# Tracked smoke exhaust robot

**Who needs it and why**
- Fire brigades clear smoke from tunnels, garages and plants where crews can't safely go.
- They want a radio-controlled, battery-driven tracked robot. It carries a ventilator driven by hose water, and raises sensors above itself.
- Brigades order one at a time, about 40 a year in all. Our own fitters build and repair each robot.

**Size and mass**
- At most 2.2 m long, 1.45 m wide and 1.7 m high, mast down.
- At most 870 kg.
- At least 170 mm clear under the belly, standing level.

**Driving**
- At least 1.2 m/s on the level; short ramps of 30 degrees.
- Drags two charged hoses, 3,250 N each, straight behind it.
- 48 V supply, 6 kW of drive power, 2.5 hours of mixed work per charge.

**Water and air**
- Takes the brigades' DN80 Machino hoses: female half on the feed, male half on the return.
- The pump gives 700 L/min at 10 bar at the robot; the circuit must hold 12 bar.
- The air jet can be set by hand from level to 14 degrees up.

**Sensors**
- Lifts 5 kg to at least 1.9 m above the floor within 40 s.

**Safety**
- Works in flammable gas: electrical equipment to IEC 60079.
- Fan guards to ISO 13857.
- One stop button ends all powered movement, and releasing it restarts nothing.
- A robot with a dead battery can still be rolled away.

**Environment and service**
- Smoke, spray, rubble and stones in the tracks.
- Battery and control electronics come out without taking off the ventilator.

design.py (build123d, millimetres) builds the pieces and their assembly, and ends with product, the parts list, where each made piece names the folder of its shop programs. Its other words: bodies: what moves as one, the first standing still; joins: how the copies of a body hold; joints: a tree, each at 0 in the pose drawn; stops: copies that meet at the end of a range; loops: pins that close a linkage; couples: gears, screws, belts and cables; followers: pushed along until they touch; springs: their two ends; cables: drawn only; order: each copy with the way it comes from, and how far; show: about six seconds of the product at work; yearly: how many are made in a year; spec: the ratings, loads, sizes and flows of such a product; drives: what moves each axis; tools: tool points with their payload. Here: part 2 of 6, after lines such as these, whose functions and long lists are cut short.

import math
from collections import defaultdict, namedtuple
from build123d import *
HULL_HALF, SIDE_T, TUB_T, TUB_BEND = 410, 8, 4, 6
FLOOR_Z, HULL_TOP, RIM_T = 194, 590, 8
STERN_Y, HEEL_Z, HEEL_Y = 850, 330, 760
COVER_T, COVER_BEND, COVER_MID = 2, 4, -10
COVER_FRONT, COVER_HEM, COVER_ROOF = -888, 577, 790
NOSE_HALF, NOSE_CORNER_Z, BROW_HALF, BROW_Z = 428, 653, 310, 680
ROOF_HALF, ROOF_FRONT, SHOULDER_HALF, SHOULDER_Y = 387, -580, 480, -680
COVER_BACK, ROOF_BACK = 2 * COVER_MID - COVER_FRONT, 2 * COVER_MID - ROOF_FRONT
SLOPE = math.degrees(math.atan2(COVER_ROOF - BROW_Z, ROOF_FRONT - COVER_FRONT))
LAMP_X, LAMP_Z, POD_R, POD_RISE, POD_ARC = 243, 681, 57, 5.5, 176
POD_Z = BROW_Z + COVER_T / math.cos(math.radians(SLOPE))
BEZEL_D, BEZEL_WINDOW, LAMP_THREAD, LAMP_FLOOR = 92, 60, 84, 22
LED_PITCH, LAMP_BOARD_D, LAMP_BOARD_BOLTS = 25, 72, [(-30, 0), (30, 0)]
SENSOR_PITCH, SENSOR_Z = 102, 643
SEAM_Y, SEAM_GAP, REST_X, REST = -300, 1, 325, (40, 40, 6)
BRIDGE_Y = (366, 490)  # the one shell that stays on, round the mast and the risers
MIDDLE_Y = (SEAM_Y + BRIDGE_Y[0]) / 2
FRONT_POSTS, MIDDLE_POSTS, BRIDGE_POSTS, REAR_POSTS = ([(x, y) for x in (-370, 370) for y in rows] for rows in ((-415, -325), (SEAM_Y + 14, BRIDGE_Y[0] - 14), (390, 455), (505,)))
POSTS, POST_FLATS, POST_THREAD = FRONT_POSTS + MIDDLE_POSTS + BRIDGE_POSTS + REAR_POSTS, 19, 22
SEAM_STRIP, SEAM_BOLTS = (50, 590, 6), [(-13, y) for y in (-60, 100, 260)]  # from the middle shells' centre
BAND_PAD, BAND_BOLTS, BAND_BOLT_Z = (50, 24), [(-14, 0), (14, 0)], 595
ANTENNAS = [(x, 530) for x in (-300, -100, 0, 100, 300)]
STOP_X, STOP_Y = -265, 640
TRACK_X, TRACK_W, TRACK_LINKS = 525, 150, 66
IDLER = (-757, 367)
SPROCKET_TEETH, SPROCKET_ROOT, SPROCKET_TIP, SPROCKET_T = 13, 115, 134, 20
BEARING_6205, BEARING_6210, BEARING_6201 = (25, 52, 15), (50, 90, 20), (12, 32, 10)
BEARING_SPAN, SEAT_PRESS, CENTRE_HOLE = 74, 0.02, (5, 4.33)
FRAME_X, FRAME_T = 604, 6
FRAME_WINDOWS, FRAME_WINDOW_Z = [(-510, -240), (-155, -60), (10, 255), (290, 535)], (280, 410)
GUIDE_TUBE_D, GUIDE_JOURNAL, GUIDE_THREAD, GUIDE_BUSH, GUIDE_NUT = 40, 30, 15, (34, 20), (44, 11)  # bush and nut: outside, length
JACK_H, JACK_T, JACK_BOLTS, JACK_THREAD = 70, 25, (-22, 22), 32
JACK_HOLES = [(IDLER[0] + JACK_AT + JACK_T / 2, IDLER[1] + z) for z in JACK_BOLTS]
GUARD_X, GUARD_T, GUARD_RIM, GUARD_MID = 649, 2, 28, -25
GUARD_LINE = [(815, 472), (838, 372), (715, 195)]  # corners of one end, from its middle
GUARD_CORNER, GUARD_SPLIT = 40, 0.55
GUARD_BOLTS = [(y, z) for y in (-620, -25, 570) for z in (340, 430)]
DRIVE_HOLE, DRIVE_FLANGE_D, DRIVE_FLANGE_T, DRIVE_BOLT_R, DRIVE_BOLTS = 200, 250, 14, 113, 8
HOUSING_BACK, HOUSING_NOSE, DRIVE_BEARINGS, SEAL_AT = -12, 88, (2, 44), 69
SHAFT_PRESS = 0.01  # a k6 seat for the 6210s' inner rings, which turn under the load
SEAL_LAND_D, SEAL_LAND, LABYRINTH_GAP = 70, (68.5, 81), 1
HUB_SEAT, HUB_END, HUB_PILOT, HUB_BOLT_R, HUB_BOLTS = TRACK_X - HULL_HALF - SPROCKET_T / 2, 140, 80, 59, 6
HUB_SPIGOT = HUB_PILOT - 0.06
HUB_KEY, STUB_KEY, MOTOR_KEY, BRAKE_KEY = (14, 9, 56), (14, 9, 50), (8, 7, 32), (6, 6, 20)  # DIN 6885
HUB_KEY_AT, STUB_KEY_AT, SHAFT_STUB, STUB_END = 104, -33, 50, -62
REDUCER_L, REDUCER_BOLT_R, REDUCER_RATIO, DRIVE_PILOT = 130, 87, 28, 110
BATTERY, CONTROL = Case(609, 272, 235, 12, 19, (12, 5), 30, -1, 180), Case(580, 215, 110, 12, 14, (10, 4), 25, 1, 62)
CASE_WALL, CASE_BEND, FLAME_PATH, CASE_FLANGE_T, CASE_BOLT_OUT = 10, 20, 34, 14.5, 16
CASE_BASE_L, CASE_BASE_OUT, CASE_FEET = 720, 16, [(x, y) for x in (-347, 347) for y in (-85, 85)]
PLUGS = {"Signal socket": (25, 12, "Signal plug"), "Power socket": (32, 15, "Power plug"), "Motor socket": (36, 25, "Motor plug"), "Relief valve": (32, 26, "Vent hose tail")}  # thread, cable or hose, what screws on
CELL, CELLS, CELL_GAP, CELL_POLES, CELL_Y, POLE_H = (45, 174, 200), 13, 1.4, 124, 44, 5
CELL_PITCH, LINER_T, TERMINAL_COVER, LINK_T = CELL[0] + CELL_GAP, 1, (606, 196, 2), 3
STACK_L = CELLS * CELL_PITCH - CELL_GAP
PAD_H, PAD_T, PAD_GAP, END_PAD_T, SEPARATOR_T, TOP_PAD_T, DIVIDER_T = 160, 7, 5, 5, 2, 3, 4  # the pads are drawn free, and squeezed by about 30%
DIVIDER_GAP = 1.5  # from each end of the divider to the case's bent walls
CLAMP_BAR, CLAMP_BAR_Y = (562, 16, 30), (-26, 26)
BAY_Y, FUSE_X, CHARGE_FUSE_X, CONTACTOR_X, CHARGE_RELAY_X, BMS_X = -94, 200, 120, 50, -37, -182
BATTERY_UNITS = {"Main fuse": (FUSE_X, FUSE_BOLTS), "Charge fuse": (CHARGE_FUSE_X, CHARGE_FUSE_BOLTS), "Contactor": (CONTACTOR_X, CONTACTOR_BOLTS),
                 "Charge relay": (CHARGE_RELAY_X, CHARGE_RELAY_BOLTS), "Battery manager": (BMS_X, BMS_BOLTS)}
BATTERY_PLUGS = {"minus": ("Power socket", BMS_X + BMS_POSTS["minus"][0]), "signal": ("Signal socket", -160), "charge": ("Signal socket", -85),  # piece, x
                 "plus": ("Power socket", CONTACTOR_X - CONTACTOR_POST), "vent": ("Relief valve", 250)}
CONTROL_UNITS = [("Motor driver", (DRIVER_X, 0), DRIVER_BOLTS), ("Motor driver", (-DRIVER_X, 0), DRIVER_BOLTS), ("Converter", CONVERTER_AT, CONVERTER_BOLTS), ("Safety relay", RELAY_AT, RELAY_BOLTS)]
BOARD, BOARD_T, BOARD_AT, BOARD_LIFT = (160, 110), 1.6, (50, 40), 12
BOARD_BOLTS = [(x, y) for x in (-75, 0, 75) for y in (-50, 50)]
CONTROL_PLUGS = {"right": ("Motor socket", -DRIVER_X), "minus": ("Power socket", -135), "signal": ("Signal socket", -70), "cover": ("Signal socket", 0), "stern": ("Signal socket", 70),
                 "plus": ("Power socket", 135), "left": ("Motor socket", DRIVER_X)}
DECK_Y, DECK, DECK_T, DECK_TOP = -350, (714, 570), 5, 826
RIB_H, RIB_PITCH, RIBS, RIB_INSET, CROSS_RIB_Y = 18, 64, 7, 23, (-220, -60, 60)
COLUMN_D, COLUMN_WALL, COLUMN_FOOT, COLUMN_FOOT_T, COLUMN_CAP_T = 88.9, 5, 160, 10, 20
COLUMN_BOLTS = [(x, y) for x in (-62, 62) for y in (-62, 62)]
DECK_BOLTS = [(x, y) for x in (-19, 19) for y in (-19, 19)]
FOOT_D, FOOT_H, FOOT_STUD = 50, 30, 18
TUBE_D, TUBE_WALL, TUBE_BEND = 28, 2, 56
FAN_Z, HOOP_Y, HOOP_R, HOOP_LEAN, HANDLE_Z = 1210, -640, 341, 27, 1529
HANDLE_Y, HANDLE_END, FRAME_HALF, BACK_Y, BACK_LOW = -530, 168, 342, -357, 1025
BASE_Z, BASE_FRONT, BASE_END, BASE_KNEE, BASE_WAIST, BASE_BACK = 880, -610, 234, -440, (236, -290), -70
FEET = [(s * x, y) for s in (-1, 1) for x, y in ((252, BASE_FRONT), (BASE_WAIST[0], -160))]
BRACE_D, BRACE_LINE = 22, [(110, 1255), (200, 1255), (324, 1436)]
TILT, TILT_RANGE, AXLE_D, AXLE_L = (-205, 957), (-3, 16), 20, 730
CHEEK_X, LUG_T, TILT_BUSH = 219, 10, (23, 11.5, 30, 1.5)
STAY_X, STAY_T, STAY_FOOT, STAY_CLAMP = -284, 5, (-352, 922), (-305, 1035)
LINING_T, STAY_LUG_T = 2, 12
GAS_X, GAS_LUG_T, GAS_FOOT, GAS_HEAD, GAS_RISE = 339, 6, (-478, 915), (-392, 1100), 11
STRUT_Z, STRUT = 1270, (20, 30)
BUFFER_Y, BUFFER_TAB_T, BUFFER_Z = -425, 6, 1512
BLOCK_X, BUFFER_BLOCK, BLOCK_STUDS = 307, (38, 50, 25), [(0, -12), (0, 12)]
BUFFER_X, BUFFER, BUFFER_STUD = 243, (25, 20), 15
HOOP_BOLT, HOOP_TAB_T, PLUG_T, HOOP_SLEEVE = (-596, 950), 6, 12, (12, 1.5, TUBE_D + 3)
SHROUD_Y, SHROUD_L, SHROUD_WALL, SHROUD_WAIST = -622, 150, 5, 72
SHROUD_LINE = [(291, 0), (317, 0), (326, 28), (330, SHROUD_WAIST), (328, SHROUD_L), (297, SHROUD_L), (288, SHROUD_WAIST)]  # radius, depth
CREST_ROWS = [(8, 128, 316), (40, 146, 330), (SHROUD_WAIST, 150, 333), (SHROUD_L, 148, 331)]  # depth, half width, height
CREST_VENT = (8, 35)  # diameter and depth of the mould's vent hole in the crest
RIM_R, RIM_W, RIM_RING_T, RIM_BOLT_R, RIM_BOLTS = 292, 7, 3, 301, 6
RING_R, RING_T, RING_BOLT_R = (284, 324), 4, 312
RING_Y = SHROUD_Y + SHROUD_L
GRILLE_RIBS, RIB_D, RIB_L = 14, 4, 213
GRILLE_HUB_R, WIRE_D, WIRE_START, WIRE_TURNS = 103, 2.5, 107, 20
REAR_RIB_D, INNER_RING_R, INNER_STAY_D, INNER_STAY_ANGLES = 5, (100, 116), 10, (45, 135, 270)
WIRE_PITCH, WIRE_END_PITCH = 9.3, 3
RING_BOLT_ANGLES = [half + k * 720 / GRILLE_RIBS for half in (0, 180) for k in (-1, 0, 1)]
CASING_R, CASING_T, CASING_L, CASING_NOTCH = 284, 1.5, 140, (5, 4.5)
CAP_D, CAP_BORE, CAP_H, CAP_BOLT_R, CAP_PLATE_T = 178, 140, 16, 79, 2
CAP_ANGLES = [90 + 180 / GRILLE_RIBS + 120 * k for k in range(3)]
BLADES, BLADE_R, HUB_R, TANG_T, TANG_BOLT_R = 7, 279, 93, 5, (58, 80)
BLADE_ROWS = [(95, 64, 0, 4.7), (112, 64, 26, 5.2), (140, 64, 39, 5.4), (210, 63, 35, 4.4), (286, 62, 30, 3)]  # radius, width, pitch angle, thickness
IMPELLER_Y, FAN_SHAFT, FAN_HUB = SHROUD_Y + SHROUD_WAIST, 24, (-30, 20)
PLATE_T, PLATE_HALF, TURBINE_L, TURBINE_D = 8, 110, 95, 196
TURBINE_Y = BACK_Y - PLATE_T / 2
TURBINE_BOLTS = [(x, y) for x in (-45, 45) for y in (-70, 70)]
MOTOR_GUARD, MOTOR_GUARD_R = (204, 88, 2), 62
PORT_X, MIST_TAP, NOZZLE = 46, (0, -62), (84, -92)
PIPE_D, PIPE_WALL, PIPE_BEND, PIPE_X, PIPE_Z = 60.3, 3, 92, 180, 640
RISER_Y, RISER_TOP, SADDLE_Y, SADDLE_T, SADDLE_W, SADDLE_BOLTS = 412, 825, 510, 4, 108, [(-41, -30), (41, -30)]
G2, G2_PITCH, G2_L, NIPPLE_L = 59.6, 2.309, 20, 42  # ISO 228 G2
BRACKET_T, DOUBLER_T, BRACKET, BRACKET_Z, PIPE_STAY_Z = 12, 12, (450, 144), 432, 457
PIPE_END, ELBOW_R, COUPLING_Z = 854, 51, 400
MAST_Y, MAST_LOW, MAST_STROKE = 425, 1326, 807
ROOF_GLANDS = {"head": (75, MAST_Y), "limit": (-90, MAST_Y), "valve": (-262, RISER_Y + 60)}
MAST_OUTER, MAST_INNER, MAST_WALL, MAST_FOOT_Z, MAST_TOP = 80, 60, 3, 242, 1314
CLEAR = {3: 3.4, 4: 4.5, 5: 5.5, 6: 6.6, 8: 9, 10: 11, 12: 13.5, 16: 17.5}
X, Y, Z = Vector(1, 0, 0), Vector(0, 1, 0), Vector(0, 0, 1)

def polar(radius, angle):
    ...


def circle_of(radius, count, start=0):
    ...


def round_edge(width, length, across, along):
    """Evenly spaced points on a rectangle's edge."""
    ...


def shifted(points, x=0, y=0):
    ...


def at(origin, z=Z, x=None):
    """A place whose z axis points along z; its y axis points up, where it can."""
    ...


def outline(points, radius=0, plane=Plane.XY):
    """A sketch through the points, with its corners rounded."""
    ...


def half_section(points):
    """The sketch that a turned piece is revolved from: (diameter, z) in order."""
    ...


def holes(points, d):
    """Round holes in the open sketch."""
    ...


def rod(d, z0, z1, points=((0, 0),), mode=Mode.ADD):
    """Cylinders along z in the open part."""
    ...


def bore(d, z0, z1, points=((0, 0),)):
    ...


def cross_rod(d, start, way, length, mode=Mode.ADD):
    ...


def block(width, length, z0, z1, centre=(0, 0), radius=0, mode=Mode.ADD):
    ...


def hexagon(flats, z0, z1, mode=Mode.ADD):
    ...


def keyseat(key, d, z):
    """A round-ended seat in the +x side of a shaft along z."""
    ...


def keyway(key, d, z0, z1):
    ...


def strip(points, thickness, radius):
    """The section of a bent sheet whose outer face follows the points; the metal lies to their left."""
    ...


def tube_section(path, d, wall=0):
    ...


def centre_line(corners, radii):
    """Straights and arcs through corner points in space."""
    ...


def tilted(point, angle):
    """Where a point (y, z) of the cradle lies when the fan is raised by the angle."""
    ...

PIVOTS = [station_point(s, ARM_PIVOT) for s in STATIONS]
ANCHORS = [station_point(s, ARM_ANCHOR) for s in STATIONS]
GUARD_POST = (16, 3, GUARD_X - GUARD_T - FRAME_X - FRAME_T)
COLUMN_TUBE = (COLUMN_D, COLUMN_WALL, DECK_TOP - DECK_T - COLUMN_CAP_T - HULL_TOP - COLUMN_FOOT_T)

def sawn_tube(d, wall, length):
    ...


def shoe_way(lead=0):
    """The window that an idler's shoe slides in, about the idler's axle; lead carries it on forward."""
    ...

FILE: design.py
def make_jack_block():
    """The recoil spring's abutment, bolted between hull and side frame; z runs outward from the hull"""
    length = FRAME_X - HULL_HALF
    with BuildPart() as jack:
        block(JACK_T, JACK_H, 0, length)
        cross_rod(GUIDE_BUSH[0], (-JACK_T / 2, 0, TRACK_X - HULL_HALF), X, JACK_T, Mode.SUBTRACT)
        for z in (0, length - JACK_THREAD):
            bore(12, z, z + JACK_THREAD, [(0, y) for y in JACK_BOLTS])
    return jack.part


def make_side_frame():
    """Ties the outer ends of the pins together, guides the idler's outer shoe and carries the guard; a spanner reaches the seat's nut through its first window"""
    low, high = FRAME_WINDOW_Z
    with BuildPart() as frame:
        with BuildSketch():
            add(outline([(-825, 468), (-857, 400), (-857, 335), (-545, 215), (545, 215), (610, 300), (610, 468)], 30))
            for front, back in FRAME_WINDOWS:
                add(outline([(front, low), (back, low), (back, high), (front, high)], 30), mode=Mode.SUBTRACT)
            with Locations(IDLER):
                add(shoe_way(), mode=Mode.SUBTRACT)
            holes(PIVOTS + ANCHORS, CLEAR[10])
            holes(JACK_HOLES, CLEAR[12])
            holes(GUARD_BOLTS, 6)
        extrude(amount=FRAME_T)
    return frame.part


def guard_corners():
    """Anticlockwise from the top front corner, about the guard's middle."""
    return [(-y, z) for y, z in GUARD_LINE] + GUARD_LINE[::-1]


def make_guard_plate():
    with BuildPart() as plate:
        with BuildSketch():
            add(outline(guard_corners(), GUARD_CORNER))
            holes(shifted(GUARD_BOLTS, -GUARD_MID), CLEAR[6])
        extrude(amount=GUARD_T)
    return plate.part


def guard_seam(end, gap):
    """Where the two rims meet on the guard's nose."""
    top, nose = Vector(*GUARD_LINE[0]), Vector(*GUARD_LINE[1])
    point = top + (nose - top) * GUARD_SPLIT + (nose - top).normalized() * gap
    return end * point.X, point.Y


def make_guard_top_rim():
    corners = guard_corners()
    with BuildPart() as rim:
        extrude(strip([guard_seam(1, -0.15), corners[-1], corners[0], guard_seam(-1, -0.15)], GUARD_T, GUARD_CORNER - GUARD_T), GUARD_RIM, dir=-Z)
    return rim.part


def make_guard_bottom_rim():
    with BuildPart() as rim:
        extrude(strip([guard_seam(-1, 0.15), *guard_corners()[1:-1], guard_seam(1, 0.15)], GUARD_T, GUARD_CORNER - GUARD_T), GUARD_RIM, dir=-Z)
    return rim.part


def make_guard_post():
    return sawn_tube(*GUARD_POST)


# ======================================================================== Track drive
def make_drive_housing():
    """Holds two 6210 bearings and the seal, and carries the reducer"""
    seat, width = BEARING_6210[1] - SEAT_PRESS, BEARING_6210[2]
    pilot, inner, outer = DRIVE_HOLE - 0.4, DRIVE_BEARINGS[0] + width, DRIVE_BEARINGS[1]
    with BuildPart() as housing:
        revolve(half_section([(DRIVE_PILOT + 2, HOUSING_BACK), (pilot - 2, HOUSING_BACK), (pilot, HOUSING_BACK + 1), (pilot, 0), (DRIVE_FLANGE_D, 0),
                              (DRIVE_FLANGE_D, DRIVE_FLANGE_T - 1), (DRIVE_FLANGE_D - 2, DRIVE_FLANGE_T), (132, DRIVE_FLANGE_T), (116, DRIVE_FLANGE_T + 8),
                              (116, HOUSING_NOSE - 2), (112, HOUSING_NOSE), (seat + 2, HOUSING_NOSE), (seat, HOUSING_NOSE - 1), (seat, outer), (80, outer), (80, inner),
                              (seat, inner), (seat, HOUSING_BACK + 7), (seat + 2, HOUSING_BACK + 6), (DRIVE_PILOT, HOUSING_BACK + 6), (DRIVE_PILOT, HOUSING_BACK + 1)]), Axis.Z)
        bore(CLEAR[8], 0, DRIVE_FLANGE_T, circle_of(DRIVE_BOLT_R, DRIVE_BOLTS, 22.5))
        bore(10, HOUSING_BACK, DRIVE_FLANGE_T, circle_of(REDUCER_BOLT_R, 4))
    return housing.part


def make_drive_shaft():
    d, end, stub = BEARING_6210[0], HUB_END - 2, SHAFT_STUB - 0.04
    seat, seat_end = d + SHAFT_PRESS, DRIVE_BEARINGS[1] + BEARING_6210[2]
    with BuildPart() as shaft:
        revolve(half_section([(0, STUB_END), (stub - 2, STUB_END), (stub, STUB_END + 1), (stub, -4), (60, -4), (60, DRIVE_BEARINGS[0]), (seat, DRIVE_BEARINGS[0]), (seat, seat_end),
                              (d - 0.08, seat_end + 1), (d - 0.08, end - 1.5), (d - 3, end), (0, end)]), Axis.Z)
        keyseat(HUB_KEY, d, HUB_KEY_AT)
        keyseat(STUB_KEY, SHAFT_STUB, STUB_KEY_AT)
        bore(16, end - 36, end)
    return shaft.part


def make_bearing_spacer():
    length = DRIVE_BEARINGS[1] - DRIVE_BEARINGS[0] - BEARING_6210[2]
    with BuildPart() as spacer:
        revolve(half_section([(51.2, 0), (60, 0), (60, length), (51.2, length), (50.2, length - 0.5), (50.2, 0.5)]), Axis.Z)
    return spacer.part


def sprocket_hub(stock):
    """stock: what is left on the seal's land and the sprocket's pilot for grinding."""
    d, nose, land, pilot = BEARING_6210[0], DRIVE_BEARINGS[1] + BEARING_6210[2], SEAL_LAND_D + stock, HUB_SPIGOT + stock
    flinger, flange = BEARING_6210[1] - 2 * LABYRINTH_GAP, HOUSING_NOSE + LABYRINTH_GAP
    with BuildPart() as hub:
        revolve(half_section([(d + 2, nose), (61, nose), (61, nose + 1.5), (66, nose + 1.5), (land, SEAL_LAND[0] + 0.75 * stock), (land, SEAL_LAND[1]), (flinger, SEAL_LAND[1]), (flinger, flange),
                              (144, flange), (146, flange + 1), (146, HUB_SEAT), (pilot, HUB_SEAT), (pilot, HUB_END - 1.5 - stock / 2), (pilot - 3 - stock, HUB_END),
                              (d + 2, HUB_END), (d, HUB_END - 1), (d, nose + 1)]), Axis.Z)
        keyway(HUB_KEY, d, nose, HUB_END)
        bore(12, flange, HUB_SEAT, circle_of(HUB_BOLT_R, HUB_BOLTS))
    return hub.part


def make_sprocket_hub():
    """Its nose clamps the bearings; its hardened land runs in the seal, behind a greased labyrinth with the housing"""
    return sprocket_hub(0)


def make_sprocket():
    with BuildPart() as sprocket:
        with BuildSketch() as plan:
            Circle(SPROCKET_ROOT)
            with PolarLocations(0, SPROCKET_TEETH, 90):
                Polygon((SPROCKET_ROOT - 6, -16), (SPROCKET_TIP, -7), (SPROCKET_TIP, 7), (SPROCKET_ROOT - 6, 16), align=None)
            fillet(plan.vertices(), 3)
            holes([(0, 0)], HUB_PILOT)
            holes(circle_of(HUB_BOLT_R, HUB_BOLTS), CLEAR[12])
        extrude(amount=SPROCKET_T)
    return sprocket.part


def flat_washer(d, hole, thickness):
    with BuildPart() as washer:
        with BuildSketch():
            Circle(d / 2)
            holes([(0, 0)], hole)
        extrude(amount=thickness)
    return washer.part


def make_hub_washer():
    return flat_washer(72, CLEAR[16], 8)


# ======================================================================== Battery and control box
def case_size(case, margin=0):
    return case.length + 2 * margin, case.width + 2 * margin


def case_bolts(case):
    return round_edge(*case_size(case, CASE_BOLT_OUT), *case.pitches)


def case_base(case, threads):
    """threads: the size, depth and places of the blind holes that take the case's units."""
    with BuildPart() as base:
        with BuildSketch():
            RectangleRounded(CASE_BASE_L, case.width + 2 * CASE_BASE_OUT, 12)
            holes(CASE_FEET, CLEAR[8] + 1)
        extrude(amount=case.base_t)
        for d, depth, points in threads:
            bore(d, case.base_t - depth, case.base_t, points)
    return base.part


def make_battery_base():
    return case_base(BATTERY, [(4, 7, shifted(bolts, x, BAY_Y)) for x, bolts in BATTERY_UNITS.values()])


def make_control_base():
    return case_base(CONTROL, [*[(4, 7, shifted(bolts, *centre)) for _, centre, bolts in CONTROL_UNITS], (3, 7, shifted(BOARD_BOLTS, *BOARD_AT))])


def socket_wall(case, plugs):
    """Three walls in one, tapped for the sockets; all its seams are welded through."""
    x, y = (case.facing * (size / 2 + CASE_WALL) for size in case_size(case))
    end = case.facing * CASE_WALL - y
    with BuildPart() as wall:
        extrude(strip([(x, end), (x, y), (-x, y), (-x, end)], CASE_WALL, CASE_BEND), case.height - CASE_FLANGE_T, dir=Z)
        for piece, along in plugs.values():
            cross_rod(PLUGS[piece][0], (along, y, case.socket_z), Y * -case.facing, CASE_WALL, Mode.SUBTRACT)
    return wall.part


def make_battery_socket_wall():
    return socket_wall(BATTERY, BATTERY_PLUGS)


def make_control_socket_wall():
    return socket_wall(CONTROL, CONTROL_PLUGS)


def case_wall(case):
    """The fourth wall."""
    return flat_plate(case.length + 2 * CASE_WALL, case.height - CASE_FLANGE_T, CASE_WALL)


def make_battery_wall():
    return case_wall(BATTERY)


def make_control_wall():
    return case_wall(CONTROL)


def case_flange(case):
    with BuildPart() as flange:
        with BuildSketch(mode=Mode.PRIVATE) as opening:
            Rectangle(*case_size(case))
            for side, radius in ((case.facing, CASE_BEND), (-case.facing, 3)):
                fillet(opening.vertices().sort_by(Axis((0, 0, 0), Y * side))[-2:], radius)
        with BuildSketch() as plan:
            RectangleRounded(*case_size(case, FLAME_PATH), 10)
            add(opening.sketch, mode=Mode.SUBTRACT)
            holes(case_bolts(case), 10)
        extrude(plan.sketch, CASE_FLANGE_T)
    return flange.part


def make_case_flange():
    return case_flange(BATTERY)


def make_control_flange():
    return case_flange(CONTROL)


def case_lid(case):
    with BuildPart() as lid:
        with BuildSketch():
            RectangleRounded(*case_size(case, FLAME_PATH), 10)
            holes(case_bolts(case), CLEAR[10])
        extrude(amount=case.lid_t)
    return lid.part


def make_battery_lid():
    return case_lid(BATTERY)


def make_control_lid():
    return case_lid(CONTROL)


def flat_plate(width, length, thickness):
    with BuildPart() as plate:
        with BuildSketch():
            Rectangle(width, length)
        extrude(amount=thickness)
    return plate.part


def make_cell_divider():
    return flat_plate(BATTERY.length - 2 * DIVIDER_GAP, PAD_H, DIVIDER_T)


def make_cell_liner():
    """Insulates the cans from the base."""
    return flat_plate(STACK_L, CELL[1], LINER_T)


def make_cell_separator():
    """Fire-barrier silicone foam; it insulates can from can, and gives as they swell."""
    return flat_plate(CELL[1] - 6, CELL[2] - 2, SEPARATOR_T)


def make_cell_side_pad():
    return flat_plate(BATTERY.length - 24, PAD_H, PAD_T)


def make_cell_end_pad():
    return flat_plate(CELL[1] - 2 * PAD_T, PAD_H, END_PAD_T)


def make_cell_top_pad():
    """Evens out the cells' heights under a clamp bar."""
    return flat_plate(*CLAMP_BAR[:2], TOP_PAD_T)


def make_cell_clamp_bar():
    """The lid holds every cell down by two of these, between its poles and its vent; z runs along the stack."""
    return flat_plate(CLAMP_BAR[1], CLAMP_BAR[2], CLAMP_BAR[0])


TERMINAL_COVER_Y = (BATTERY.width - TERMINAL_COVER[1]) / 2 - 1


def make_terminal_cover():
    """Lines the lid over all poles, links and lugs, 11 above the highest."""
    with BuildPart() as cover:
        block(*TERMINAL_COVER[:2], 0, TERMINAL_COVER[2], (0, TERMINAL_COVER_Y), 4)
    return cover.part


def make_cell_link():
    """Its slots take up the scatter of the cells' thickness."""
    with BuildPart() as link:
        with BuildSketch():
            RectangleRounded(CELL_PITCH + 24, 24, 4)
            with Locations((-CELL_PITCH / 2, 0), (CELL_PITCH / 2, 0)):
                SlotCenterToCenter(2, CLEAR[6], mode=Mode.SUBTRACT)
        extrude(amount=LINK_T)
    return link.part


def make_main_board():
    with BuildPart() as board:
        with BuildSketch():
            Rectangle(*BOARD)
            holes(BOARD_BOLTS, 3.2)
        extrude(amount=BOARD_T)
    return board.part


# ======================================================================== Cover
def cover_points(side, end=-1):
    """The corners of one quarter of the cover; end -1 is the nose."""
    nose, brow, roof = Vector(NOSE_HALF, COVER_FRONT, NOSE_CORNER_Z), Vector(BROW_HALF, COVER_FRONT, BROW_Z), Vector(ROOF_HALF, ROOF_FRONT, COVER_ROOF)
    normal = (brow - nose).cross(roof - nose)
    shoulder_z = nose.Z - (normal.X * (SHOULDER_HALF - nose.X) + normal.Y * (SHOULDER_Y - nose.Y)) / normal.Z
    points = {"nose": nose, "brow": brow, "roof": roof, "shoulder": Vector(SHOULDER_HALF, SHOULDER_Y, shoulder_z),
              "nose hem": Vector(NOSE_HALF, COVER_FRONT, COVER_HEM), "shoulder hem": Vector(SHOULDER_HALF, SHOULDER_Y, COVER_HEM)}
    return {name: Vector(side * p.X, COVER_MID - end * (p.Y - COVER_MID), p.Z) for name, p in points.items()}


def trimmed(corners, point, inward):
    """What is left of a convex facet on the inward side of a line."""
    kept = []
    for a, b in zip(corners, corners[1:] + corners[:1]):
        da, db = (a - point).dot(inward), (b - point).dot(inward)
        kept += [a] * (da >= 0) + ([a + (b - a) * (da / (da - db))] if da * db < 0 else [])
    return kept


def folded(facets):
    """Flats and bends of a sheet that is folded over the facets; each facet shares an edge with an earlier one."""
    middles = [sum(f, Vector()) / len(f) for f in facets]
    normals = [(f[1] - f[0]).cross(f[2] - f[0]).normalized() for f in facets]
    normals = [n if n.dot(m - Vector(0, COVER_MID, COVER_HEM)) > 0 else -n for n, m in zip(normals, middles)]
    flats, creases = [list(f) for f in facets], []
    for end, inward in ((COVER_FRONT, Y), (COVER_BACK, -Y)):  # the outer edge butts against the band
        flats = [trimmed(f, Y * (end - n.Y * COVER_T), inward) if n.dot(inward) < -1e-6 else f for f, n in zip(flats, normals)]
    for child in range(1, len(facets)):
        parent, (a, b) = next((k, s) for k in range(child) if len(s := [p for p in facets[k] if p in facets[child]]) == 2)
        along, angle = normals[parent].cross(normals[child]).normalized(), normals[parent].get_angle(normals[child])
        setback, tangents = COVER_BEND * math.tan(math.radians(angle) / 2), []
        for k, inward in ((parent, normals[parent].cross(along)), (child, along.cross(normals[child]))):
            tangents.append((k, a + inward * setback, inward))
            flats[k] = trimmed(flats[k], *tangents[-1][1:])
        creases.append((parent, along, angle, tangents))
    solids = [Solid.extrude(Face(Wire.make_polygon(f)), n * COVER_T) for f, n in zip(flats, normals)]
    for parent, along, angle, tangents in creases:
        spans = [sorted((p - point).dot(along) for p in flats[k] if abs((p - point).dot(inward)) < 1e-6) for k, point, inward in tangents]
        start, end = (tangents[0][1] + along * s for s in (max(s[0] for s in spans), min(s[-1] for s in spans)))
        out = normals[parent]
        solids.append(Solid.revolve(Face(Wire.make_polygon([start, end, end + out * COVER_T, start + out * COVER_T])), angle, Axis(start - out * COVER_BEND, along)))
    return solids


def stop_place():
    """On the rear slope's outer face"""
    normal = Z.rotate(Axis.X, -SLOPE)
    return at(Vector(STOP_X, STOP_Y, COVER_ROOF - (STOP_Y - ROOF_BACK) * math.tan(math.radians(SLOPE))) + normal * COVER_T, normal, X)


def cover_section(side, y):
    """The corners of the cover's straight middle, at y."""
    return {name: Vector(p.X, y, p.Z) for name, p in cover_points(side).items()}


def flanks(one, other):
    """Shoulder and skirt between two sections."""
    return [[one[a], other[a], other[b], one[b]] for a, b in (("roof", "shoulder"), ("shoulder", "shoulder hem"))]


def cover_end(end, seam_y):
    """Roof, slope, both shoulders and both skirts in one folded sheet, from one end to a seam."""
    far, seam = {s: cover_points(s, end) for s in (-1, 1)}, {s: cover_section(s, seam_y + end * SEAM_GAP / 2) for s in (-1, 1)}
    facets = [[far[-1]["roof"], far[1]["roof"], seam[1]["roof"], seam[-1]["roof"]], [far[-1]["roof"], far[1]["roof"], far[1]["brow"], far[-1]["brow"]]]
    return folded(facets + [facet for pair in zip(*[flanks(far[s], seam[s]) for s in far]) for facet in pair])


def make_front_shell():
    """Slides off forward from under the deck, and bares the control box's hatch."""
    with BuildPart() as shell:
        add(cover_end(-1, SEAM_Y))
        with BuildSketch(Plane((0, COVER_FRONT, POD_Z), X, Z.rotate(Axis.X, SLOPE))):
            with Locations((-LAMP_X, 0), (LAMP_X, 0)):
                Ellipse(POD_R + 0.1, POD_R / math.sin(math.radians(SLOPE - POD_RISE)) + 0.2)
        extrude(amount=2 * COVER_T, both=True, mode=Mode.SUBTRACT)
        with BuildSketch(Plane.XY.offset(COVER_ROOF)):
            with Locations((0, SEAM_Y)):
                SlotCenterToCenter(2 * (SEAM_Y - DECK_Y), COLUMN_D + 4, rotation=90)
        extrude(amount=COVER_T, mode=Mode.SUBTRACT)
        bore(CLEAR[8], COVER_ROOF, COVER_ROOF + COVER_T, FRONT_POSTS)
    return shell.part


def make_middle_shell():
    """One of two that slide out sideways from under the deck, and bare the battery's hatch; its seam holes take plug welds on the left and screws on the right"""
    front, back = cover_section(1, SEAM_Y + SEAM_GAP / 2), cover_section(1, BRIDGE_Y[0] - SEAM_GAP / 2)
    roof = [front["roof"], back["roof"], *[Vector(SEAM_GAP / 2, section["roof"].Y, COVER_ROOF) for section in (back, front)]]
    with BuildPart() as shell:
        add(folded([roof, *flanks(front, back)]))
        bore(CLEAR[8], COVER_ROOF, COVER_ROOF + COVER_T, [p for p in MIDDLE_POSTS if p[0] > 0])
        bore(CLEAR[6], COVER_ROOF, COVER_ROOF + COVER_T, [(-x, MIDDLE_Y - y) for x, y in SEAM_BOLTS])
    return shell.part


def make_seam_strip():
    """Joins the middle shells from below"""
    with BuildPart() as seam:
        block(*SEAM_STRIP[:2], 0, SEAM_STRIP[2], radius=6)
        bore(6, 0, SEAM_STRIP[2], SEAM_BOLTS)
    return seam.part


def make_bridge_shell():
    front, back = ({s: cover_section(s, y) for s in (-1, 1)} for y in (BRIDGE_Y[0] + SEAM_GAP / 2, BRIDGE_Y[1] - SEAM_GAP / 2))
    roof = [front[-1]["roof"], front[1]["roof"], back[1]["roof"], back[-1]["roof"]]
    with BuildPart() as shell:
        add(folded([roof] + [facet for pair in zip(*[flanks(front[s], back[s]) for s in front]) for facet in pair]))
        block(MAST_OUTER + 10, MAST_OUTER + 10, COVER_ROOF, COVER_ROOF + COVER_T, (0, MAST_Y), 4, Mode.SUBTRACT)
        for points, d in (([(-PIPE_X, RISER_Y), (PIPE_X, RISER_Y)], 72), (BRIDGE_POSTS, CLEAR[8]), (ROOF_GLANDS.values(), 12.4)):
            bore(d, COVER_ROOF, COVER_ROOF + COVER_T, points)
    return shell.part


def make_rear_shell():
    """Lifts straight off behind the mast, and bares the drives' hatch"""
    with BuildPart() as shell:
        add(cover_end(1, BRIDGE_Y[1]))
        for points, d in ((REAR_POSTS, CLEAR[8]), (ANTENNAS, 16.4)):
            bore(d, COVER_ROOF, COVER_ROOF + COVER_T, points)
        with Locations(stop_place()):
            Cylinder(22.4 / 2, 4 * COVER_T, mode=Mode.SUBTRACT)
    return shell.part


BAND_PAD_T = COVER_BACK - STERN_Y - BRACKET_T


def make_band_pad():
    """Seats the rear band on the pipe bracket's tongue"""
    with BuildPart() as pad:
        block(*BAND_PAD, 0, BAND_PAD_T, radius=4)
        bore(CLEAR[6], 0, BAND_PAD_T, BAND_BOLTS)
    return pad.part


def make_cover_rest():
    """Carries an end of the cover on a hatch lid"""
    return flat_plate(*REST)


def cover_corner(side):
    p = cover_points(side)
    with BuildPart() as corner:
        add(folded([[p["nose"], p["brow"], p["roof"], p["shoulder"]], [p["nose"], p["shoulder"], p["shoulder hem"], p["nose hem"]]]))
    return corner.part


def make_left_corner():
    """Closes the cover at the left of the nose and the right of the tail."""
    return cover_corner(1)


def make_right_corner():
    return cover_corner(-1)


def band_outline():
    half = [(NOSE_HALF + COVER_T, COVER_HEM), (NOSE_HALF + COVER_T, NOSE_CORNER_Z + COVER_T), (BROW_HALF, POD_Z)]
    return outline(half + [(-x, z) for x, z in half[::-1]])


def make_front_band():
    with BuildPart() as band:
        with BuildSketch():
            add(band_outline())
            with Locations((-LAMP_X, POD_Z), (LAMP_X, POD_Z)):
                Circle(POD_R)
            holes([(-LAMP_X, LAMP_Z), (LAMP_X, LAMP_Z)], LAMP_THREAD + 0.5)
            holes([(-SENSOR_PITCH, SENSOR_Z), (0, SENSOR_Z)], 30.4)
            holes([(SENSOR_PITCH, SENSOR_Z)], 16.4)
        extrude(amount=COVER_T)
    return band.part


def make_rear_band():
    """Its slots drop over the water pipes"""
    with BuildPart() as band:
        with BuildSketch():
            add(band_outline())
            with Locations((-PIPE_X, COVER_HEM), (PIPE_X, COVER_HEM)):
                SlotCenterToCenter(2 * (PIPE_Z - COVER_HEM), PIPE_D + 6, rotation=90, mode=Mode.SUBTRACT)
            holes([(0, SENSOR_Z)], 30.4)
            holes(shifted(BAND_BOLTS, 0, BAND_BOLT_Z), CLEAR[6])
        extrude(amount=COVER_T)
    return band.part


def make_lamp_pod():
    """A rolled hood along y, cut to meet the front band and the slope."""
    with BuildPart() as pod:
        skin = Face.revolve(Edge.make_line(Vector(0, -10, POD_R).rotate(Axis.Y, -POD_ARC / 2), Vector(0, 5 * POD_R, POD_R).rotate(Axis.Y, -POD_ARC / 2)), POD_ARC, Axis.Y)
        for normal in (Y.rotate(Axis.X, -POD_RISE), Z.rotate(Axis.X, SLOPE - POD_RISE)):
            skin = ShapeList(skin.split(Plane((0, 0, 0), z_dir=normal), Keep.ALL)).sort_by(Axis((0, 0, 0), normal))[-1]
        outward = skin.normal_at().Z > 0
        add(Solid.thicken(skin, -COVER_T if outward else COVER_T))
    return pod.part


def make_cover_post():
    length = COVER_ROOF - HULL_TOP
    with BuildPart() as post:
        hexagon(POST_FLATS, 0, length)
        bore(8, 0, POST_THREAD)
        bore(8, length - POST_THREAD, length)
    return post.part

def make_lamp_bezel():
    """z points forward from the band's face."""
    with BuildPart() as bezel:
        revolve(half_section([(BEZEL_WINDOW, -1), (BEZEL_WINDOW, 0), (BEZEL_WINDOW + 4, 2), (BEZEL_D - 1, 2), (BEZEL_D, 1.5), (BEZEL_D, 0), (LAMP_THREAD - 2.2, 0), (LAMP_THREAD - 2.2, -3),
                              (LAMP_THREAD, -3), (LAMP_THREAD, -14), (LAMP_THREAD - 2, -15), (76, -15), (75, -14.5), (75, -1)]), Axis.Z)
    return bezel.part


def make_lamp_body():
    """Screws onto the bezel from behind, clamps the band and cools the board"""
    back, mouth = -LAMP_FLOOR - 18, -COVER_T
    with BuildPart() as body:
        revolve(half_section([(12, back), (70, back), (92, back + 11), (92, mouth), (LAMP_THREAD + 1, mouth), (LAMP_THREAD, mouth - 0.5), (LAMP_THREAD, -18), (74, -18),
                              (74, -LAMP_FLOOR), (22, -LAMP_FLOOR), (22, back + 10), (12, back + 10)]), Axis.Z)
        bore(3, -LAMP_FLOOR - 7, -LAMP_FLOOR, LAMP_BOARD_BOLTS)
    return body.part


def make_lamp_board():
    with BuildPart() as board:
        with BuildSketch():
            Circle(LAMP_BOARD_D / 2)
            holes(LAMP_BOARD_BOLTS, 3.2)
        extrude(amount=BOARD_T)
    return board.part


# ======================================================================== Deck
def make_column_foot():
    with BuildPart() as foot:
        with BuildSketch():
            RectangleRounded(COLUMN_FOOT, COLUMN_FOOT, 16)
            holes(COLUMN_BOLTS, CLEAR[8])
            holes([(0, 0)], 40)
        extrude(amount=COLUMN_FOOT_T)
    return foot.part


def make_column_tube():
    return sawn_tube(*COLUMN_TUBE)


def make_column_cap():
    with BuildPart() as cap:
        with BuildSketch():
            Circle(COLUMN_D / 2)
            holes(DECK_BOLTS, 12)
        extrude(amount=COLUMN_CAP_T)
    return cap.part


def make_deck_plate():
    with BuildPart() as deck:
        with BuildSketch():
            RectangleRounded(*DECK, 6)
            holes(DECK_BOLTS, CLEAR[12])
            holes(shifted(FEET, 0, -DECK_Y), CLEAR[10])
        extrude(amount=DECK_T)
    return deck.part


RIB_X = [RIB_PITCH * (k - (RIBS - 1) / 2) for k in range(RIBS)]


def deck_rib(length, laps, from_top):
    with BuildPart() as rib:
        with BuildSketch():
            end = length / 2
            Polygon((-end, 0), (end, 0), (end, RIB_H / 2), (end - 20, RIB_H), (20 - end, RIB_H), (-end, RIB_H / 2), align=None)
            with Locations(*[(x, RIB_H * from_top) for x in laps]):
                Rectangle(DECK_T + 0.3, RIB_H + 0.3, mode=Mode.SUBTRACT)
        extrude(amount=DECK_T / 2, both=True)
    return rib.part


def make_long_rib():
    return deck_rib(DECK[1] - 2 * RIB_INSET, CROSS_RIB_Y, True)


def make_cross_rib():
    return deck_rib(DECK[0] - 14, RIB_X, False)


# ======================================================================== Fan frame, drawn where it stands
def both_sides(points):
    return [(-x, y, z) for x, y, z in points] + points[::-1]


def base_path():
    corners = both_sides([(x, y, BASE_Z) for x, y in ((BASE_END, BASE_FRONT), (FRAME_HALF, BASE_FRONT), (FRAME_HALF, BASE_KNEE), BASE_WAIST, (BASE_WAIST[0], BASE_BACK))])
    return centre_line(corners, [TUBE_BEND] * 8)


def back_path():
    corners = both_sides([(HANDLE_END, HANDLE_Y, HANDLE_Z), (FRAME_HALF, HANDLE_Y, HANDLE_Z), (FRAME_HALF, BACK_Y, HANDLE_Z), (FRAME_HALF, BACK_Y, BACK_LOW)])
    return centre_line(corners, [TUBE_BEND] * 6)


HOOP_START = polar(HOOP_R, HOOP_LEAN)
HOOP_TOP_X = HOOP_START[0] - (HANDLE_Z - FAN_Z - HOOP_START[1]) * math.tan(math.radians(HOOP_LEAN))
HOOP_END_Y = HANDLE_Y + TUBE_D / 2 - HOOP_SLEEVE[2]


def hoop_path():
    leg = [(HOOP_TOP_X, HOOP_END_Y, HANDLE_Z), (HOOP_TOP_X, HOOP_Y, HANDLE_Z), (HOOP_START[0], HOOP_Y, FAN_Z + HOOP_START[1])]
    corners = both_sides(leg)
    return [*centre_line(corners[:3], [TUBE_BEND]), Edge.make_three_point_arc(corners[2], (0, HOOP_Y, FAN_Z - HOOP_R), corners[3]), *centre_line(corners[3:], [TUBE_BEND])]


def brace_path():
    return centre_line([(x, 0, z) for x, z in BRACE_LINE], [2 * BRACE_D])


def make_base_tube():
    path = Wire(base_path())
    with BuildPart() as tube:
        sweep(tube_section(path, TUBE_D, TUBE_WALL), path)
        bore(11, BASE_Z - TUBE_D, BASE_Z, FEET)  # clears the feet's studs
    return tube.part


def make_back_frame():
    """Both handles, both uprights and the cross tube under the motor."""
    path = Wire(back_path())
    with BuildPart() as tube:
        sweep(tube_section(path, TUBE_D, TUBE_WALL), path)
        for side in (-1, 1):
            cross_rod(HOOP_SLEEVE[0] + 0.2, (side * HOOP_TOP_X, HANDLE_Y - TUBE_D / 2, HANDLE_Z), Y, TUBE_D, Mode.SUBTRACT)
    return tube.part


def make_hoop():
    path = Wire(hoop_path())
    with BuildPart() as tube:
        sweep(tube_section(path, TUBE_D, TUBE_WALL), path)
    return tube.part


def make_hoop_plug():
    """The nut in each end of the hoop"""
    return flat_washer(TUBE_D - 2 * TUBE_WALL - 0.2, 8, PLUG_T)


def make_hoop_sleeve():
    """Keeps the hoop's screw from crushing the handle"""
    return sawn_tube(*HOOP_SLEEVE)


def make_motor_brace():
    path = Wire(brace_path())
    with BuildPart() as tube:
        sweep(tube_section(path, BRACE_D, TUBE_WALL), path)
        bore(TUBE_D + 0.2, FAN_Z, HANDLE_Z, [(FRAME_HALF, 0)])
    return tube.part


BOSS_H = BASE_Z - TUBE_D / 2 - DECK_TOP - FOOT_H


def make_foot_boss():
    return flat_washer(24, 10, BOSS_H)


def make_pivot_lug():
    """Holds the tilt axle by a set screw."""
    drop = TILT[1] - BASE_Z - TUBE_D / 2
    with BuildPart() as lug:
        with BuildSketch() as plan:
            Polygon((-28, -drop), (28, -drop), (22, 22), (-22, 22), align=None)
            fillet(plan.vertices().group_by(Axis.Y)[-1], 14)
            holes([(0, 0)], AXLE_D + 0.1)
        extrude(amount=LUG_T)
        cross_rod(6, (0, 0, LUG_T / 2), Y, 22, Mode.SUBTRACT)
    return lug.part


def make_tilt_axle():
    with BuildPart() as axle:
        rod(AXLE_D, -AXLE_L / 2, AXLE_L / 2)
        chamfer(axle.edges().filter_by(GeomType.CIRCLE), 1)
    return axle.part


SHELF_Z, SHELF_T = BACK_LOW + TUBE_D / 2, 4


def make_cradle_cheek():
    """Runs from the hoop under the shroud to the pivot, and seats the ring and the cross tube."""
    tip, ring, seat, back = HOOP_Y + TUBE_D / 2, RING_Y + RING_T, BACK_LOW - TUBE_D / 2, BACK_Y + TUBE_D / 2
    with BuildPart() as cheek:
        with BuildSketch() as plan:
            Polygon((tip, 940), (ring, 934), (TILT[0] + 24, 934), (TILT[0] + 24, SHELF_Z), (back, SHELF_Z), (back, seat), (ring, seat), (ring, 958), (tip, 958), align=None)
            fillet(plan.vertices().group_by(Axis.X)[-1].sort_by(Axis.Y)[0], 20)
            holes([TILT], TILT_BUSH[0])
            holes([HOOP_BOLT], 6)
            holes([(-420, 972), (-360, 972)], 40)
            holes([(-280, 986)], 64)
        extrude(amount=LUG_T)
    return cheek.part


def make_cradle_shelf():
    return flat_plate(2 * (CHEEK_X + LUG_T / 2), TILT[0] + 16 - BACK_Y - TUBE_D / 2, SHELF_T)


def make_motor_plate():
    """Stands on the cross tube and carries the water motor"""
    foot = SHELF_Z - FAN_Z
    with BuildPart() as plate:
        with BuildSketch() as plan:
            Polygon((-PLATE_HALF, foot), (PLATE_HALF, foot), (PLATE_HALF, 98), (-PLATE_HALF, 98), align=None)
            fillet(plan.vertices().group_by(Axis.Y)[-1], 36)
            holes([(-PORT_X, 0), (PORT_X, 0)], 78)
            holes(TURBINE_BOLTS, CLEAR[10])
            holes([MIST_TAP], 22)
            holes([NOZZLE], 16.4)
        extrude(amount=PLATE_T)
    return plate.part


def make_shroud_ring():
    """Carries the shroud and the rear grille"""
    with BuildPart() as ring:
        with BuildSketch():
            Circle(RING_R[1])
            with Locations((0, STRUT_Z - FAN_Z)):
                RectangleRounded(2 * FRAME_HALF + STRUT[0] + 8, STRUT[1] + 14, 6)
            holes([(0, 0)], 2 * RING_R[0])
            holes([polar(RING_BOLT_R, a) for a in RING_BOLT_ANGLES], CLEAR[5])
        extrude(amount=RING_T)
    return ring.part


INNER_RING_Y = RING_Y + RING_T + REAR_RIB_D


def make_grille_ring():
    """Ties the inner ends of the rear grille's ribs; the water motor passes through it"""
    return flat_washer(2 * INNER_RING_R[1], 2 * INNER_RING_R[0], RING_T)


def round_bar(d, length):
    with BuildPart() as bar:
        rod(d, 0, length)
    return bar.part


def make_grille_stay():
    """Three of these hold the rear grille's inner ring to the motor plate"""
    return round_bar(INNER_STAY_D, TURBINE_Y - INNER_RING_Y - RING_T)


def make_rear_rib():
    return round_bar(REAR_RIB_D, RIB_L)


STRUT_L = BACK_Y - TUBE_D / 2 - RING_Y - RING_T


def make_ring_strut():
    with BuildPart() as strut:
        with BuildSketch():
            RectangleRounded(*STRUT, 3)
            RectangleRounded(STRUT[0] - 4, STRUT[1] - 4, 1, mode=Mode.SUBTRACT)
        extrude(amount=STRUT_L)
    return strut.part


def weld_lug(reach, width, hole, thickness):
    """A round-ended tab whose square end lies at x = -reach."""
    with BuildPart() as lug:
        with BuildSketch():
            Circle(width / 2)
            Rectangle(reach, width, align=(Align.MAX, Align.CENTER))
            holes([(0, 0)], hole)
        extrude(amount=thickness)
    return lug.part


def make_gas_lug():
    return weld_lug(GAS_FOOT[1] - BASE_Z - TUBE_D / 2, 24, 6.5, GAS_LUG_T)


def make_hoop_tab():
    return weld_lug(HOOP_BOLT[0] - HOOP_Y - TUBE_D / 2, 20, CLEAR[6], HOOP_TAB_T)


def make_buffer_tab():
    """Carries the buffers under each handle; drawn from the middle of the frame, at the buffers' height."""
    tube = (FRAME_HALF, HANDLE_Z - BUFFER_Z)
    with BuildPart() as tab:
        with BuildSketch():
            Polygon((BUFFER_X - 12, -11), (BLOCK_X - 19, -21), (FRAME_HALF - 4, -21), (FRAME_HALF - 4, 21), (BLOCK_X - 19, 21), (BUFFER_X - 12, 11), align=None)
            holes([tube], TUBE_D + 0.2)
            holes([(BUFFER_X, 0), *shifted(BLOCK_STUDS, BLOCK_X)], CLEAR[6])
        extrude(amount=BUFFER_TAB_T)
    return tab.part


def make_stay_lug():
    return weld_lug(STAY_FOOT[1] - BASE_Z - TUBE_D / 2, 28, 8, STAY_LUG_T)


def make_clamp_lug():
    return weld_lug(math.dist(STAY_CLAMP, (BACK_Y, BACK_LOW)) - TUBE_D / 2, 30, 10, STAY_LUG_T)


def make_tilt_stay():
    """The ends of its slot are the tilt stops."""
    near, far = (math.dist(STAY_FOOT, tilted(STAY_CLAMP, a)) for a in TILT_RANGE)
    with BuildPart() as stay:
        with BuildSketch():
            with Locations((far / 2, 0)):
                SlotCenterToCenter(far, 28)
            holes([(0, 0)], 10.3)
            with Locations(((near + far) / 2, 0)):
                SlotCenterToCenter(far - near - 0.3, 10.4, mode=Mode.SUBTRACT)
        extrude(amount=STAY_T)
    return stay.part


# ======================================================================== Fan; z points forward along its axis
def shroud_skin(inset):
    """The shroud's outside, or with an inset the room in its double wall."""
    with BuildPart() as skin:
        with BuildSketch(Plane.XZ) as section:
            Polygon(*[(r, -depth) for r, depth in SHROUD_LINE[::-1]], align=None)
            if inset:
                offset(amount=-inset, kind=Kind.INTERSECTION)
            by_depth = section.vertices().sort_by(Axis.Y)
            fillet(by_depth[:2] + by_depth[-2:], 7 - inset)
            fillet(section.vertices().filter_by(lambda v: abs(v.Y + SHROUD_LINE[2][1]) < 3), 70 - inset)
        revolve(axis=Axis.Z)
        with BuildPart() as crest:
            for depth, half, height in CREST_ROWS:
                end = (depth == CREST_ROWS[0][0]) - (depth == CREST_ROWS[-1][0])
                with BuildSketch(Plane.XY.offset(-depth - end * inset)) as row:
                    flare = inset * (end > 0)  # the crest's front flares out behind the wall
                    corner, top = (half - 0.62 * inset + 0.3 * flare, height - 17 - 0.88 * inset + 0.42 * flare), height - inset + 0.35 * flare
                    with BuildLine():
                        ThreePointArc((-corner[0], corner[1]), (0, top), corner)
                        Polyline(corner, (corner[0] + 75, corner[1] - 105), (-corner[0] - 75, corner[1] - 105), (-corner[0], corner[1]))
                    make_face()
                    fillet(row.vertices().group_by(Axis.Y)[-1], 16 - inset)
            loft(ruled=True)
            bore(2 * 309, -SHROUD_L, 0)
    return skin.part


CREST_VENT_TOP, CREST_VENT_L = CREST_ROWS[1][2], 20


def make_shroud():
    """A double-walled ring with a raised crest."""
    outside, room = shroud_skin(0), shroud_skin(SHROUD_WALL)
    with BuildPart() as shroud:
        add(outside)
        add(room, mode=Mode.SUBTRACT)
        bore(5, -SHROUD_WALL - 1, 0, circle_of(RIM_BOLT_R, RIM_BOLTS))
        bore(6, -SHROUD_L, SHROUD_WALL + 1 - SHROUD_L, [polar(RING_BOLT_R, a) for a in RING_BOLT_ANGLES])
        cross_rod(CREST_VENT[0], (0, CREST_VENT_TOP, -CREST_VENT[1]), -Y, CREST_VENT_L, Mode.SUBTRACT)
        cross_rod(CREST_VENT[0], (0, -SHROUD_LINE[3][0], -SHROUD_WAIST), Y, CREST_VENT_L, Mode.SUBTRACT)  # drains the double wall
    return shroud.part


def make_grille_rim():
    with BuildPart() as rim:
        with BuildSketch():
            Circle(RIM_R)
            with PolarLocations(RIM_BOLT_R - 4, RIM_BOLTS):
                SlotCenterToCenter(8, 10)
            holes([(0, 0)], 2 * (RIM_R - RIM_W))
            holes(circle_of(RIM_BOLT_R, RIM_BOLTS), CLEAR[4])
        extrude(amount=RIM_RING_T)
    return rim.part


def make_casing_ring():
    """The black duct round the blade tips, rolled from one strip and notched for the grille's ribs."""
    with BuildPart() as casing:
        rod(2 * (CASING_R + CASING_T), 0, CASING_L)
        bore(2 * CASING_R, 0, CASING_L)
        with Locations((0, 0, CASING_L)), PolarLocations(CASING_R, GRILLE_RIBS, 90):
            Box(4 * CASING_T, CASING_NOTCH[0], 2 * CASING_NOTCH[1], mode=Mode.SUBTRACT)
    return casing.part


def make_grille_rib():
    return round_bar(RIB_D, RIB_L)


def grille_path():
    """Half circles that grow by half a pitch each; the first and the last turn close up, so that they leave no wider slot at hub or rim."""
    edges, radius = [], WIRE_START
    for k, pitch in enumerate(2 * [WIRE_END_PITCH] + 2 * (WIRE_TURNS - 2) * [WIRE_PITCH] + 2 * [WIRE_END_PITCH]):
        way, grown = (-1) ** k, radius + pitch / 2
        edges.append(Edge.make_three_point_arc((way * radius, 0), (way * (radius - grown) / 2, way * (radius + grown) / 2), (-way * grown, 0)))
        radius = grown
    return edges


def make_grille_wire():
    """The grille's rings, wound as one spiral"""
    path = Wire(grille_path())
    with BuildPart() as wire:
        sweep(tube_section(path, WIRE_D), path)
    return wire.part


def make_grille_disc():
    with BuildPart() as disc:
        with BuildSketch():
            Circle(GRILLE_HUB_R)
            holes([polar(CAP_BOLT_R, a) for a in CAP_ANGLES], CLEAR[3])
        extrude(amount=CAP_PLATE_T)
    return disc.part


MOTOR_GUARD_BOLTS = circle_of(MOTOR_GUARD_R, 3, 90)


def make_motor_guard():
    """Closes the rear grille round the water motor's neck against fingers"""
    with BuildPart() as guard:
        with BuildSketch():
            Circle(MOTOR_GUARD[0] / 2)
            holes([(0, 0)], MOTOR_GUARD[1])
            holes(MOTOR_GUARD_BOLTS, CLEAR[3])
        extrude(amount=MOTOR_GUARD[2])
    return guard.part


def make_centre_cap():
    with BuildPart() as cap:
        revolve(half_section([(CAP_BORE, 0), (CAP_D, 0), (CAP_D, CAP_H), (CAP_BORE + 9, CAP_H), (CAP_BORE + 9, CAP_H - 5), (CAP_BORE, CAP_H - 5)]), Axis.Z)
        inner, outer = cap.edges().filter_by(GeomType.CIRCLE).group_by(Axis.Z)[-1].sort_by(SortBy.RADIUS)
        fillet(outer, 9)
        fillet(cap.edges().filter_by(GeomType.CIRCLE).group_by(Axis.Z)[-1].sort_by(SortBy.RADIUS)[0], 3)
        bore(3, 0, 8, [polar(CAP_BOLT_R, a) for a in CAP_ANGLES])
    return cap.part


def blade_line(row, lift=0, edge=0):
    """Three points across a blade: on its camber line, or lifted off it at the middle and at the edges."""
    radius, width, pitch, _ = row
    drop = width / 2 * math.tan(math.radians(pitch))
    return [(radius, -width / 2, drop + edge), (radius, 0, lift - 0.12 * drop), (radius, width / 2, edge - drop)]


def make_blade():
    """A twisted, cambered blade along x, with a flat tang that the hub clamps."""
    with BuildPart() as blade:
        sections = []
        for row in BLADE_ROWS:
            front, back = (blade_line(row, way * row[3] / 2, way) for way in (1, -1))
            with BuildLine(mode=Mode.PRIVATE) as section:
                ThreePointArc(*front)
                Line(front[2], back[2])
                ThreePointArc(*back[::-1])
                Line(back[0], front[0])
            sections.append(Face(section.wire()))
        loft(sections)
        rod(2 * BLADE_R, -BLADE_R, BLADE_R, mode=Mode.INTERSECT)
        with BuildSketch() as tang:
            Polygon((46, -17), (HUB_R - 4, -38), (HUB_R + 4, -38), (HUB_R + 4, 38), (HUB_R - 4, 38), (46, 17), align=None)
        extrude(tang.sketch, TANG_T / 2, taper=1)
        extrude(tang.sketch, -TANG_T / 2, taper=1)
        bore(6.4, -TANG_T, TANG_T, [(r, 0) for r in TANG_BOLT_R])
    return blade.part


TANG_BOLTS = [p for r in TANG_BOLT_R for p in circle_of(r, BLADES, 90)]


def make_impeller_hub():
    back, front, seat = *FAN_HUB, -TANG_T / 2
    with BuildPart() as hub:
        revolve(half_section([(FAN_SHAFT + 1, back), (48, back), (50, back + 1), (50, seat - 10), (2 * HUB_R - 2, seat - 10), (2 * HUB_R, seat - 9), (2 * HUB_R, seat), (49.8, seat), (49.8, front - 1),
                              (47.8, front), (FAN_SHAFT + 1, front), (FAN_SHAFT, front - 0.5), (FAN_SHAFT, back + 0.5)]), Axis.Z)
        keyway(MOTOR_KEY, FAN_SHAFT, back, front)
        bore(6, seat - 10, seat, TANG_BOLTS)
    return hub.part


def make_blade_clamp():
    with BuildPart() as clamp:
        with BuildSketch():
            Circle(HUB_R)
            holes([(0, 0)], 50.2)
            holes(TANG_BOLTS, CLEAR[6])
        extrude(amount=4)
    return clamp.part


def make_impeller_washer():
    return flat_washer(40, CLEAR[8], 4)


# ======================================================================== Water pipes
def pipe_path():
    return centre_line([(0, PIPE_END, PIPE_Z), (0, RISER_Y, PIPE_Z), (0, RISER_Y, RISER_TOP)], [PIPE_BEND])


def make_water_pipe():
    path = Wire(pipe_path())
    with BuildPart() as pipe:
        sweep(tube_section(path, PIPE_D, PIPE_WALL), path)
    return pipe.part


def make_pipe_nipple():
    """A weld nipple with a G2 thread."""
    start = NIPPLE_L - G2_L
    with BuildPart() as nipple:
        revolve(half_section([(48, 0), (PIPE_D, 0), (64, 3), (64, start), (56, start), (56, start + 4), (G2, start + 4), (G2, NIPPLE_L - 2), (G2 - 4, NIPPLE_L), (48, NIPPLE_L)]), Axis.Z)
    return nipple.part


DOWN_PIPE = (PIPE_D, PIPE_WALL, PIPE_Z - COUPLING_Z - 2 * ELBOW_R)


def make_down_pipe():
    return sawn_tube(*DOWN_PIPE)
